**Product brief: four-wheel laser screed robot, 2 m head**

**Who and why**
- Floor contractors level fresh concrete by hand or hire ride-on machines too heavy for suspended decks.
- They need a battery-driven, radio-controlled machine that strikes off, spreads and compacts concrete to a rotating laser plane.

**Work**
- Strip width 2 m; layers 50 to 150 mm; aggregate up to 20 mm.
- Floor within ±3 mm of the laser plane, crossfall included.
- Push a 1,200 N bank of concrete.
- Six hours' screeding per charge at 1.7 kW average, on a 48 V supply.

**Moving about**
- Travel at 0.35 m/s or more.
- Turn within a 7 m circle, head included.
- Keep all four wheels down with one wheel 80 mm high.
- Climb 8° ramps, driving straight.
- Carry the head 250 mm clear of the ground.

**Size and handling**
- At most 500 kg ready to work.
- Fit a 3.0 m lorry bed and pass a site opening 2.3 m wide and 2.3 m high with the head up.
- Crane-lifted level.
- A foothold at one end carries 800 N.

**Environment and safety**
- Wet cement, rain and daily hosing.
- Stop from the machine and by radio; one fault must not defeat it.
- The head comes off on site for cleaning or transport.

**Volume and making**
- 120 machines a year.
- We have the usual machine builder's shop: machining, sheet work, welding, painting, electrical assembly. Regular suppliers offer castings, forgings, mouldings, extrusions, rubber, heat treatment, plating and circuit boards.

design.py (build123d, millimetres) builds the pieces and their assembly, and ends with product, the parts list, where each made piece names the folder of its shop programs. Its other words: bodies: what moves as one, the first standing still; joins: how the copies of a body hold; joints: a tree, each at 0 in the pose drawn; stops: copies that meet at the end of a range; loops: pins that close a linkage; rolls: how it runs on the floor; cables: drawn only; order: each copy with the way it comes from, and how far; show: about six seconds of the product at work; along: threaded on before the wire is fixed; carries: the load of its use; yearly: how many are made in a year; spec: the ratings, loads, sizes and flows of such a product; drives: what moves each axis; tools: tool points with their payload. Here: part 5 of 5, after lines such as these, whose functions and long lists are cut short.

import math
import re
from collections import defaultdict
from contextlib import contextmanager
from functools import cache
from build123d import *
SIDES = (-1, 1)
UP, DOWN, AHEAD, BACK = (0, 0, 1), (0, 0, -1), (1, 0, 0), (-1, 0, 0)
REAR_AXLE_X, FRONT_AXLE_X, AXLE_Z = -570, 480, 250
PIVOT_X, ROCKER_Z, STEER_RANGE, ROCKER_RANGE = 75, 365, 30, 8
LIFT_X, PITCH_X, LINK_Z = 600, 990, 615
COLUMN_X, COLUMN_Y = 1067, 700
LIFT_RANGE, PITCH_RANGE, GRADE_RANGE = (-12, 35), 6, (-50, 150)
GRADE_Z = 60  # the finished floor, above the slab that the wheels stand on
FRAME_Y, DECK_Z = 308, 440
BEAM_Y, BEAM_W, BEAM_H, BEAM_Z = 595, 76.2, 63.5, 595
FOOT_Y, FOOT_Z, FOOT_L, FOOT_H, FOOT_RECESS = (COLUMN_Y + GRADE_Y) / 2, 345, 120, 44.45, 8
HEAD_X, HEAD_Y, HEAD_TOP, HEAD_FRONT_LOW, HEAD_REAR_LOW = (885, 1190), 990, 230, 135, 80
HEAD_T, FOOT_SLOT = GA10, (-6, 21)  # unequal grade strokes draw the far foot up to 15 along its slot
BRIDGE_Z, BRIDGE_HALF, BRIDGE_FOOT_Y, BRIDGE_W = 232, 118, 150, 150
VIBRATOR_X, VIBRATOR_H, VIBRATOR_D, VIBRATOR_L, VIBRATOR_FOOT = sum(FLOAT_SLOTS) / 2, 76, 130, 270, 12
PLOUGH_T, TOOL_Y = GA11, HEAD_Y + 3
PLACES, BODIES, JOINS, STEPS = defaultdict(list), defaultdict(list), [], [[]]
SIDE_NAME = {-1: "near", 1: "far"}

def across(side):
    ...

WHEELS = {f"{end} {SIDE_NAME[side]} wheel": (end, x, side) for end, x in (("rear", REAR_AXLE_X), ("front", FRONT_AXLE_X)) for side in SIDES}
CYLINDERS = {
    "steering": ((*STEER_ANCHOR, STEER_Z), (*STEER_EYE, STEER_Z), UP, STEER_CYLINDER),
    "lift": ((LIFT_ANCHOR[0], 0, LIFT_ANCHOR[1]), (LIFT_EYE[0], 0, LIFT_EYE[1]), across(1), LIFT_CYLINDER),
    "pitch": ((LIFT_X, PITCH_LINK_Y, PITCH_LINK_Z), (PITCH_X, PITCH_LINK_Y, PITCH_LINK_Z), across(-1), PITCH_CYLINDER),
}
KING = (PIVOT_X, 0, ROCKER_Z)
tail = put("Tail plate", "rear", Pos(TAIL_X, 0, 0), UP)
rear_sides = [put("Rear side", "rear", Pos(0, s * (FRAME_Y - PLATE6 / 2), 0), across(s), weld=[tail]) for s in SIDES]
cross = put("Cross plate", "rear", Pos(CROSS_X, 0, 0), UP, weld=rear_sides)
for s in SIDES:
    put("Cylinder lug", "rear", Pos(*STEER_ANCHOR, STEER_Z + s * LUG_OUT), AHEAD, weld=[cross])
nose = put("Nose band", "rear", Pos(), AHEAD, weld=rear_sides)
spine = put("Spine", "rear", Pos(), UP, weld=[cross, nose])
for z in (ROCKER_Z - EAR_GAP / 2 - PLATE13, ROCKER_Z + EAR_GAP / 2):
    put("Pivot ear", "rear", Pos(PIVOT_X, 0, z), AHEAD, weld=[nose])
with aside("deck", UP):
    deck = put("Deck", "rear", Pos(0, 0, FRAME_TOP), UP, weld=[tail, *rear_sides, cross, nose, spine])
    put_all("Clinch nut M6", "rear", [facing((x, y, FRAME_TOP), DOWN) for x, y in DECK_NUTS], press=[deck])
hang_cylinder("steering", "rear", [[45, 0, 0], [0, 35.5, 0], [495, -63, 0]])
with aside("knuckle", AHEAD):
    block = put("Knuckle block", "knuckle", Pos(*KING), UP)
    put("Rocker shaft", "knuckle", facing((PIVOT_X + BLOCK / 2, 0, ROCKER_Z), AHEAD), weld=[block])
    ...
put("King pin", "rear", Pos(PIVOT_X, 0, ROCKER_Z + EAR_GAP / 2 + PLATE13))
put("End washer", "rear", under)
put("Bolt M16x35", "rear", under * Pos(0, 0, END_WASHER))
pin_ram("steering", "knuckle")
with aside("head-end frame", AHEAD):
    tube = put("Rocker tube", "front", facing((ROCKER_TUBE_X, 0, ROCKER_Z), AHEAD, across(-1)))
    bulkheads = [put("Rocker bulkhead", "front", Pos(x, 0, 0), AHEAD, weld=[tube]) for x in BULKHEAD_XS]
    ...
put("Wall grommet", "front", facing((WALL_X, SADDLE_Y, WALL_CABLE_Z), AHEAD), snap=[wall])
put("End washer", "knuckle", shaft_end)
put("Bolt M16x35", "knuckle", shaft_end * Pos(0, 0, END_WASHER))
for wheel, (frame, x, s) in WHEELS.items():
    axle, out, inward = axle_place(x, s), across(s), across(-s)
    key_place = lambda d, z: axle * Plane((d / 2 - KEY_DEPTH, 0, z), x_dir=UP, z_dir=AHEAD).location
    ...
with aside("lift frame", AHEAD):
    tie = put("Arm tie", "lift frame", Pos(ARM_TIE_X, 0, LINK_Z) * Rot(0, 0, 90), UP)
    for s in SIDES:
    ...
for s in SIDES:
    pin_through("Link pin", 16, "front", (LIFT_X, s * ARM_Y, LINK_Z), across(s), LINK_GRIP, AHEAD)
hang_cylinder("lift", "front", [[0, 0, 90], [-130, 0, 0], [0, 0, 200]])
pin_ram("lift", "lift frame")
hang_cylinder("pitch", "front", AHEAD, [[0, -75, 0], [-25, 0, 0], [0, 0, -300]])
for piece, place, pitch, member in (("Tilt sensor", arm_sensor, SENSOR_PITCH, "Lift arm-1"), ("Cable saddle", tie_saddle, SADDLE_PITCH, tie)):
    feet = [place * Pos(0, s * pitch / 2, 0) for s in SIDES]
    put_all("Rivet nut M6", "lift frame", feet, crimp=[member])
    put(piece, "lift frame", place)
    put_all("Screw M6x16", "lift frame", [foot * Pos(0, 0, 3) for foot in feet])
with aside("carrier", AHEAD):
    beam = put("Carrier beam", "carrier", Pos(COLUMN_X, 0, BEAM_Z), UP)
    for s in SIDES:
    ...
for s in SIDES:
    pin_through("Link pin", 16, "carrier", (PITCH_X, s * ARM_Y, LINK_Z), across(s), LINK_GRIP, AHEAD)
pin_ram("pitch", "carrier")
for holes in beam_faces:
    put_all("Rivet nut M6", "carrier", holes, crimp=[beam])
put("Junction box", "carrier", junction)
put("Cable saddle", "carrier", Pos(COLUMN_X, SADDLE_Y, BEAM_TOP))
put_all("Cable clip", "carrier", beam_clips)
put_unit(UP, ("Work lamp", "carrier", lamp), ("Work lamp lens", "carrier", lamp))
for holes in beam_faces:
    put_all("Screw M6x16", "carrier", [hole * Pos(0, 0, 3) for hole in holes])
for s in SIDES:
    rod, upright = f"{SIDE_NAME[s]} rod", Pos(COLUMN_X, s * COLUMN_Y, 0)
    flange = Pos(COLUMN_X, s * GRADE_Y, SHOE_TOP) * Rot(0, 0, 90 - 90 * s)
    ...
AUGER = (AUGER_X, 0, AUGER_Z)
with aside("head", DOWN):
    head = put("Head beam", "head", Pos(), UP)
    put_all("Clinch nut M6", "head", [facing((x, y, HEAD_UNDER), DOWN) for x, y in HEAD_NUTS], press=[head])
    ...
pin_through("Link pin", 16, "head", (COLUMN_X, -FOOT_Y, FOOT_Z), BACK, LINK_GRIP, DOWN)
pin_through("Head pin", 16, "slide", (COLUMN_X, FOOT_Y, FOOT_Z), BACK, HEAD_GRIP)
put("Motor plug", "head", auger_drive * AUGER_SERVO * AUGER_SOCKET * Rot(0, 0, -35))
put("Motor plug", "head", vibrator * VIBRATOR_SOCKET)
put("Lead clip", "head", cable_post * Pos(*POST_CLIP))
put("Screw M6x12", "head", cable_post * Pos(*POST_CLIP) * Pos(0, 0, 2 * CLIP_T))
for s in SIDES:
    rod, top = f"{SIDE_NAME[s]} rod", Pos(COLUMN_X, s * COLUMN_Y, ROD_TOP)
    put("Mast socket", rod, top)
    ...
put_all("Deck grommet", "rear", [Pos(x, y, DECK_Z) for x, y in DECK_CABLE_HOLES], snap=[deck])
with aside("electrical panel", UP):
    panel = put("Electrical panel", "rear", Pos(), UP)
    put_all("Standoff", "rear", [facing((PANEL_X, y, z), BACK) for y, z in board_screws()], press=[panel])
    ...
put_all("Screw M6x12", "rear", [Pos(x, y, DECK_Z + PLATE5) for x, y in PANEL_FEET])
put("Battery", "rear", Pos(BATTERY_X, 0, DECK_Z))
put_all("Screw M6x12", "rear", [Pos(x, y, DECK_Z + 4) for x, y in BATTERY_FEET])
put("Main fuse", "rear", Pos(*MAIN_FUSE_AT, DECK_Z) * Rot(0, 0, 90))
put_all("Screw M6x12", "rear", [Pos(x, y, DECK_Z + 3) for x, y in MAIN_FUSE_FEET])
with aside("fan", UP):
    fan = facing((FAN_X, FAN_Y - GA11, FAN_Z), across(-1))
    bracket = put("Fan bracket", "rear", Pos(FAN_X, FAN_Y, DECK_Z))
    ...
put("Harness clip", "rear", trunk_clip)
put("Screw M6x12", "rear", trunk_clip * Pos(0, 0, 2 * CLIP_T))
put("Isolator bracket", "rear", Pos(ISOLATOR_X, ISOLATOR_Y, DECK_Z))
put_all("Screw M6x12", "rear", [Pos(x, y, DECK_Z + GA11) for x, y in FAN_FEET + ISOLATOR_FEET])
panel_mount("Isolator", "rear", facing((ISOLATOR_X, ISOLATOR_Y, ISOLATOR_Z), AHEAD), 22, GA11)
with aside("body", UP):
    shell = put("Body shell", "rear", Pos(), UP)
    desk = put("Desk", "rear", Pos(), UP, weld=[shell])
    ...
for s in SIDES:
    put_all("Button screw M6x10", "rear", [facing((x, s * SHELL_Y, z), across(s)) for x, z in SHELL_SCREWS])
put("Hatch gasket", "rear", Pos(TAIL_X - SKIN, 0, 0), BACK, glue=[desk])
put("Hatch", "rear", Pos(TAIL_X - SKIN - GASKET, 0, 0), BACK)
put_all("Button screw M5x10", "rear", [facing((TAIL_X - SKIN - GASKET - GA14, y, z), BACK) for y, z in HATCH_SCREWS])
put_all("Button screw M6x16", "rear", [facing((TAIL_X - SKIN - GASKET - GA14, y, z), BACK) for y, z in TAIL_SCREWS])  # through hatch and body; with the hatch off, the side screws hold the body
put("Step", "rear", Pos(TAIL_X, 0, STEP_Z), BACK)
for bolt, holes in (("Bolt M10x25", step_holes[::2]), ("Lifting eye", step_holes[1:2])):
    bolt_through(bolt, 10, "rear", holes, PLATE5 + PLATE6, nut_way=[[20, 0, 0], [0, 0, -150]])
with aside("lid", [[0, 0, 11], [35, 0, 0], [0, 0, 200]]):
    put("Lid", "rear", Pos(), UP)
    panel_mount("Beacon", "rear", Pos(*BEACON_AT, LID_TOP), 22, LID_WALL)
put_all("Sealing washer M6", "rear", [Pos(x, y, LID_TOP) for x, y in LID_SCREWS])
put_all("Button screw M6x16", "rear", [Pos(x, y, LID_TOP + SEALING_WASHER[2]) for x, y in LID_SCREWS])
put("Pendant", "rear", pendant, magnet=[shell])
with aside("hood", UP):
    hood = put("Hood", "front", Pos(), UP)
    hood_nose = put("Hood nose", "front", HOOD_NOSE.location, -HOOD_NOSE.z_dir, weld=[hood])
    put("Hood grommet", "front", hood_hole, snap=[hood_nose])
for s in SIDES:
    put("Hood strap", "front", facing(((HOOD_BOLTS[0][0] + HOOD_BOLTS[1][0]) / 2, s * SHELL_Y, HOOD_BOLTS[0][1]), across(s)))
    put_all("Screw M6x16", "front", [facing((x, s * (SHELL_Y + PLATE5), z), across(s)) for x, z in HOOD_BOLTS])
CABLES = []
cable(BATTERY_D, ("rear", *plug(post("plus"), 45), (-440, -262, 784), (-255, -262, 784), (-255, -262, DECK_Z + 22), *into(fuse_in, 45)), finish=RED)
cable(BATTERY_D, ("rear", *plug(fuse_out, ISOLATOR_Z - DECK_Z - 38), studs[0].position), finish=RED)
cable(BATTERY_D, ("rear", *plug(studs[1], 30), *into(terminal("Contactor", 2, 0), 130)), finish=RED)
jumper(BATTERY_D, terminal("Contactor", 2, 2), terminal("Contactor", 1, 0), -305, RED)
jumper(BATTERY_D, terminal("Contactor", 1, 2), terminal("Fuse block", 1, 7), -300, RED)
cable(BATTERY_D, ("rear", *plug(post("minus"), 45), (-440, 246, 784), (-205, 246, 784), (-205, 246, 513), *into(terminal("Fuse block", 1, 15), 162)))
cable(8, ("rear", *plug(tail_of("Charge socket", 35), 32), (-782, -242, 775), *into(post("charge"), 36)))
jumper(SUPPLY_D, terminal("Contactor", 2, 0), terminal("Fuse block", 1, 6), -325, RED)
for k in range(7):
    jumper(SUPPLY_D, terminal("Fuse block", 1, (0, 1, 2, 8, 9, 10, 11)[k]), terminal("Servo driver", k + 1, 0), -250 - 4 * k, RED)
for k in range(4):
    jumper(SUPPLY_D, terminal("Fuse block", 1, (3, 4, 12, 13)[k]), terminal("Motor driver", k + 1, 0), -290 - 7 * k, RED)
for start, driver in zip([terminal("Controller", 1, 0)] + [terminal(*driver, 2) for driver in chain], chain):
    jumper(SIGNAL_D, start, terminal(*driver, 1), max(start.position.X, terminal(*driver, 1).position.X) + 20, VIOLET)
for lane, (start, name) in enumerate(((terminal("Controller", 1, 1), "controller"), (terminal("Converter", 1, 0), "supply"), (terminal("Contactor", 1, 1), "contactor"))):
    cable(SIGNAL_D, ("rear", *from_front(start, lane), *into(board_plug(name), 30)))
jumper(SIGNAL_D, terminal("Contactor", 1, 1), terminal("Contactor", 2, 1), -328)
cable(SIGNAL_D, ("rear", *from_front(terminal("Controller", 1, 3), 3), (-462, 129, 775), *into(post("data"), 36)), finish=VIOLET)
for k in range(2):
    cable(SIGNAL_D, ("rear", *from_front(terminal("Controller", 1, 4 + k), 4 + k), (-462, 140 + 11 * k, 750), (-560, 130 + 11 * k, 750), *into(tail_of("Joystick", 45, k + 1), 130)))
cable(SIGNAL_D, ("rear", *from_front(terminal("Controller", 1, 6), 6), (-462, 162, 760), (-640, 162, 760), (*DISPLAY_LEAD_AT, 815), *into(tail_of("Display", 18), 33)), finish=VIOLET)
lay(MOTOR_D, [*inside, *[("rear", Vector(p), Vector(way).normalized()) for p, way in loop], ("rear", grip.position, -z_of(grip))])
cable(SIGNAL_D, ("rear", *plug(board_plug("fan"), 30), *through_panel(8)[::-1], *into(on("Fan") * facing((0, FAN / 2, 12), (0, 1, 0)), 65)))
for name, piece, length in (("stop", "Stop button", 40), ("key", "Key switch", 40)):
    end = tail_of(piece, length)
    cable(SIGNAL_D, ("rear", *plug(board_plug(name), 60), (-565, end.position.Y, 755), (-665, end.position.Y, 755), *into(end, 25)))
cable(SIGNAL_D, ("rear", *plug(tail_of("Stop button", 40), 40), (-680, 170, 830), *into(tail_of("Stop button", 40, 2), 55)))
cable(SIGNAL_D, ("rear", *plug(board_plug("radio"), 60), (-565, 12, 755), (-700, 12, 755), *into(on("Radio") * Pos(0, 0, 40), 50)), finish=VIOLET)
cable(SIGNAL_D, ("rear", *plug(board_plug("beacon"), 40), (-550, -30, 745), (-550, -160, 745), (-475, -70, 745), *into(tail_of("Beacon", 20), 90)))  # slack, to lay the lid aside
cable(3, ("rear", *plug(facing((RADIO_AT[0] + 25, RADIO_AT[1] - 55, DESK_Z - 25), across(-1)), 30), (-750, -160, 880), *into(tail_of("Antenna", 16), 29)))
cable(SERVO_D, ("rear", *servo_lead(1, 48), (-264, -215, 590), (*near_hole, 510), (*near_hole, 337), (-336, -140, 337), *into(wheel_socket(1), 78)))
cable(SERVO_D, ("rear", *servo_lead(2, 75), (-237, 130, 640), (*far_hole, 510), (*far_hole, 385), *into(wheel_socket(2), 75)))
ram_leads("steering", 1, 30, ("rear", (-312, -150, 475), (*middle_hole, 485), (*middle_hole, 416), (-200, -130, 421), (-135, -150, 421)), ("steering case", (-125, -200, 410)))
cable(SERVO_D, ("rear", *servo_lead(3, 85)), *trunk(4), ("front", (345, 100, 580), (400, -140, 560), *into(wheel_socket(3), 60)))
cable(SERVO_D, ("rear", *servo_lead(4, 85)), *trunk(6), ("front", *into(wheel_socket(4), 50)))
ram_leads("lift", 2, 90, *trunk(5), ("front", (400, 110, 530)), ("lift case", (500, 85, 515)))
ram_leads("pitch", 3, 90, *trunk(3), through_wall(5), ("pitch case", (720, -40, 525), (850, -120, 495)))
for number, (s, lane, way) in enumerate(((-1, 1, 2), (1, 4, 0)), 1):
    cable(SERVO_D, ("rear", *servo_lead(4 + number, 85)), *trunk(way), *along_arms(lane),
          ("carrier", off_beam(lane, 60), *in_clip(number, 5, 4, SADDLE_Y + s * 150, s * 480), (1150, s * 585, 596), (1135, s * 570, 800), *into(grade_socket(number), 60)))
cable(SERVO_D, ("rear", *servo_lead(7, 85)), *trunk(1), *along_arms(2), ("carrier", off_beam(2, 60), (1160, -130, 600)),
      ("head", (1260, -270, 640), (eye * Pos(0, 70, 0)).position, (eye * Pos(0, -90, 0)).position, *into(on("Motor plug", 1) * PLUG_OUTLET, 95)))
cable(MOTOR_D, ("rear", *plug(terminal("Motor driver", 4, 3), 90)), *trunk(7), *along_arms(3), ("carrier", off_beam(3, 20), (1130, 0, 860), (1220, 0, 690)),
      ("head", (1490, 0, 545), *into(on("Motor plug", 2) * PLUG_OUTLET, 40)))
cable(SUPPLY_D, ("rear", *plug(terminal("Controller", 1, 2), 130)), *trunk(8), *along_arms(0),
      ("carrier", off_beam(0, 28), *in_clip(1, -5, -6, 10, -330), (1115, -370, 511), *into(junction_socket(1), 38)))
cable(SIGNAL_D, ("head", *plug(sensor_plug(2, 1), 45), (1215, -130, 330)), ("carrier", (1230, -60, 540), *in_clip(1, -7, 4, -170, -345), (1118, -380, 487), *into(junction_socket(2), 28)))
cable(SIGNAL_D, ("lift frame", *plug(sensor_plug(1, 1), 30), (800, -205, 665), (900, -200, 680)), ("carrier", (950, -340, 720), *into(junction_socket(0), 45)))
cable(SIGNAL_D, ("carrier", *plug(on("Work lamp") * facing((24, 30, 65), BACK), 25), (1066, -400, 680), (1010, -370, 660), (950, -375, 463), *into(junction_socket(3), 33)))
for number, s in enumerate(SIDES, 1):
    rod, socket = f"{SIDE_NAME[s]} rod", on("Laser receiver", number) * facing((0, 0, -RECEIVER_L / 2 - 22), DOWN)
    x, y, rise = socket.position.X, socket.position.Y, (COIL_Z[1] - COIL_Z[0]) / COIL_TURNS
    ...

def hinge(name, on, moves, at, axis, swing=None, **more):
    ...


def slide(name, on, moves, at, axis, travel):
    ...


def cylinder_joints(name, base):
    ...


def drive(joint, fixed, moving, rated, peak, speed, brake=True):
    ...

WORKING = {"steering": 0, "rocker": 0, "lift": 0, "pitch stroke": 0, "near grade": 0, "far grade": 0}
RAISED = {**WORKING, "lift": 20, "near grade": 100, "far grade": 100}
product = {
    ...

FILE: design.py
    "joints": [
        hinge("steering", "rear", "knuckle", KING, UP, (-STEER_RANGE, STEER_RANGE)),
        hinge("rocker", "knuckle", "front", KING, AHEAD, (-ROCKER_RANGE, ROCKER_RANGE), holds_by="load"),  # it is free: the ground under the four tyres sets it
        *[hinge(wheel, frame, wheel, (x, s * FRAME_Y, AXLE_Z), across(1)) for wheel, (frame, x, s) in WHEELS.items()],
        # Each range is that axis's own. To keep the head off the pitch cylinder, the braces and the tyres, the controller holds the grades at or below 100 above 5 degrees
        # of lift, and above 20 degrees at or below 0 with the pitch at 0; on slopes over 5 degrees it halves the steering, so that no wheel lifts
        hinge("lift", "front", "lift frame", (LIFT_X, 0, LINK_Z), across(-1), LIFT_RANGE),
        hinge("carrier hinge", "lift frame", "carrier", (PITCH_X, 0, LINK_Z), across(-1), (-LIFT_RANGE[1] - PITCH_RANGE, PITCH_RANGE - LIFT_RANGE[0])),
        *cylinder_joints("steering", "rear"), *cylinder_joints("lift", "front"), *cylinder_joints("pitch", "front"),
        *[slide(f"{SIDE_NAME[s]} grade", "carrier", f"{SIDE_NAME[s]} rod", (COLUMN_X, s * COLUMN_Y, BEAM_Z), UP, GRADE_RANGE) for s in SIDES],
        hinge("head roll", "near rod", "head", (COLUMN_X, -FOOT_Y, FOOT_Z), AHEAD),  # it does not turn all round: unequal grades roll it 8.5 degrees at most
        slide("head slide", "head", "slide", (COLUMN_X, FOOT_Y, FOOT_Z), across(1), FOOT_SLOT),
        hinge("auger", "head", "auger", AUGER, across(1)),
        hinge("vibrator", "head", "eccentric", (VIBRATOR_X, 0, BRIDGE_Z + VIBRATOR_H), across(1)),
    ],
    "loops": [
        *[{"between": [f"{name} ram", load], "at": list(CYLINDERS[name][1]), "axis": list(CYLINDERS[name][2])} for name, load in (("steering", "knuckle"), ("lift", "lift frame"), ("pitch", "carrier"))],
        {"between": ["slide", "far rod"], "at": [COLUMN_X, FOOT_Y, FOOT_Z], "axis": list(AHEAD)},
    ],
    "stops": [{"joint": "rocker", "at": s * ROCKER_RANGE, "between": ["Stop tongue-1", "Rocker bulkhead-1"]} for s in SIDES]
             + [{"joint": "head slide", "at": at, "between": ["Slide block-1", "Slide plate-1"]} for at in FOOT_SLOT],
    "drives": [
        *[drive(wheel, f"Wheel gearmotor-{k + 1}", f"Wheel gearmotor output-{k + 1}", 135, 270, 100) for k, wheel in enumerate(WHEELS)],
        drive("steering", "Steering cylinder-1", "Steering ram-1", 630, 760, 9),  # at its shortest lever, 127
        drive("lift", "Lift cylinder-1", "Lift ram-1", 860, 1000, 5),  # at its shortest lever, 144; a self-locking screw holds it, not a brake
        drive("pitch stroke", "Pitch cylinder-1", "Pitch ram-1", 10000, 12000, 7),  # a self-locking screw holds it, not a brake
        *[drive(f"{SIDE_NAME[s]} grade", f"Grade cylinder-{k + 1}", f"Grade ram-{k + 1}", 2000, 4000, 50) for k, s in enumerate(SIDES)],
        drive("auger", "Auger gearmotor-1", "Auger gearmotor output-1", 27, 60, 720, brake=False),
        drive("vibrator", "Vibrator-1", "Vibrator rotor-1", 0.63, 1.5, 18000, brake=False),
    ],
    "tools": [{"on": "Head beam-1", "at": list(AUGER), "payload_kg": 20}],  # concrete that clings to the head
    "rolls": {"along": list(AHEAD), "wheels": [[wheel, f"Tyre-{k + 1}"] for k, wheel in enumerate(WHEELS)]},
    # 48 V, 80 A: battery (11.5 kWh, of which six hours take 10.2), main fuse, isolator, two contactors in series, fuse block; a fused twin lead (15 A)
    #   to each of the eleven drivers. The charging socket goes to the pack's own port, behind its fuse and protection board.
    # 24 V, 10 A: converter, fed ahead of the contactors by a fuse of its own; through the interface board and the key switch to all controls (2.5 A).
    # 5 V, 0.2 A: controller to the two joysticks.
    # Servo drivers 1 to 7: near rear, far rear, near front and far front wheel, near and far grade, auger. One hybrid cable each, 13 across (4 x 1.5 mm2,
    #   a brake pair and an encoder pair), carries up to 19 A peak; the drivers' brake outputs release the spring-applied brakes.
    #   The absolute encoders of the grades give their stroke at power-up, and the drivers stop them 5 short of either end.
    #   Drivers 1 to 4 are limited to the wheels' rated torque, 135 N m, for which the structure is sized.
    # Motor drivers 1 to 4: steering, lift, pitch (2 x 1.5 mm2, and a lead for end switches and position feedback) and vibrator (2 x 1.5 mm2).
    # CAN 1: controller, through all drivers. CAN 2 with 24 V: battery management, radio, display, pendant, and the junction box
    #   for both laser receivers, the tilt sensors of lift frame and head, and the work lamp.
    # Interface board: low-side switches for both contactor coils, fan and beacon; no two of its plugs are alike. The stop has two channels, each through one
    #   contact of both stop buttons and one relay of the radio to one contactor's coil. Either takes the 48 V off all drivers; the brakes close, and the cylinders
    #   hold where they stand. The controller reads both channels and the contactors' mirror contacts, and won't start again while they disagree.
    "cables": CABLES,
    "order": STEPS[0],
    "show": [
        {"move": RAISED, "seconds": 1.2},
        {"move": {**RAISED, "steering": 20, "pitch stroke": -10}, "seconds": 0.8},
        {"move": {**RAISED, "pitch stroke": 10}, "seconds": 0.8},
        {"move": {**WORKING, "near grade": 30}, "seconds": 1.2},
        {"move": {**WORKING, "roll": -900, "auger": 1440, "vibrator": 7200}, "seconds": 2.5, "steady": True},
    ],
    "carries": [{"on": ["Step-1"], "newtons": 800}],
    "spec": {
        "grams": 370000,
        "size": [None, 2000, None], "volts": 48, "watts": 1700, "run_hours": 6,  # watts while screeding; the motors' ratings add up to 2900
        "loads": [{"on": "Plough blade-1", "newtons": 1200, "way": list(AHEAD), "at": [HEAD_X[0] - PLOUGH_T, 0, GRADE_Z + 40]}],  # the bank of concrete before the blade
    },
}
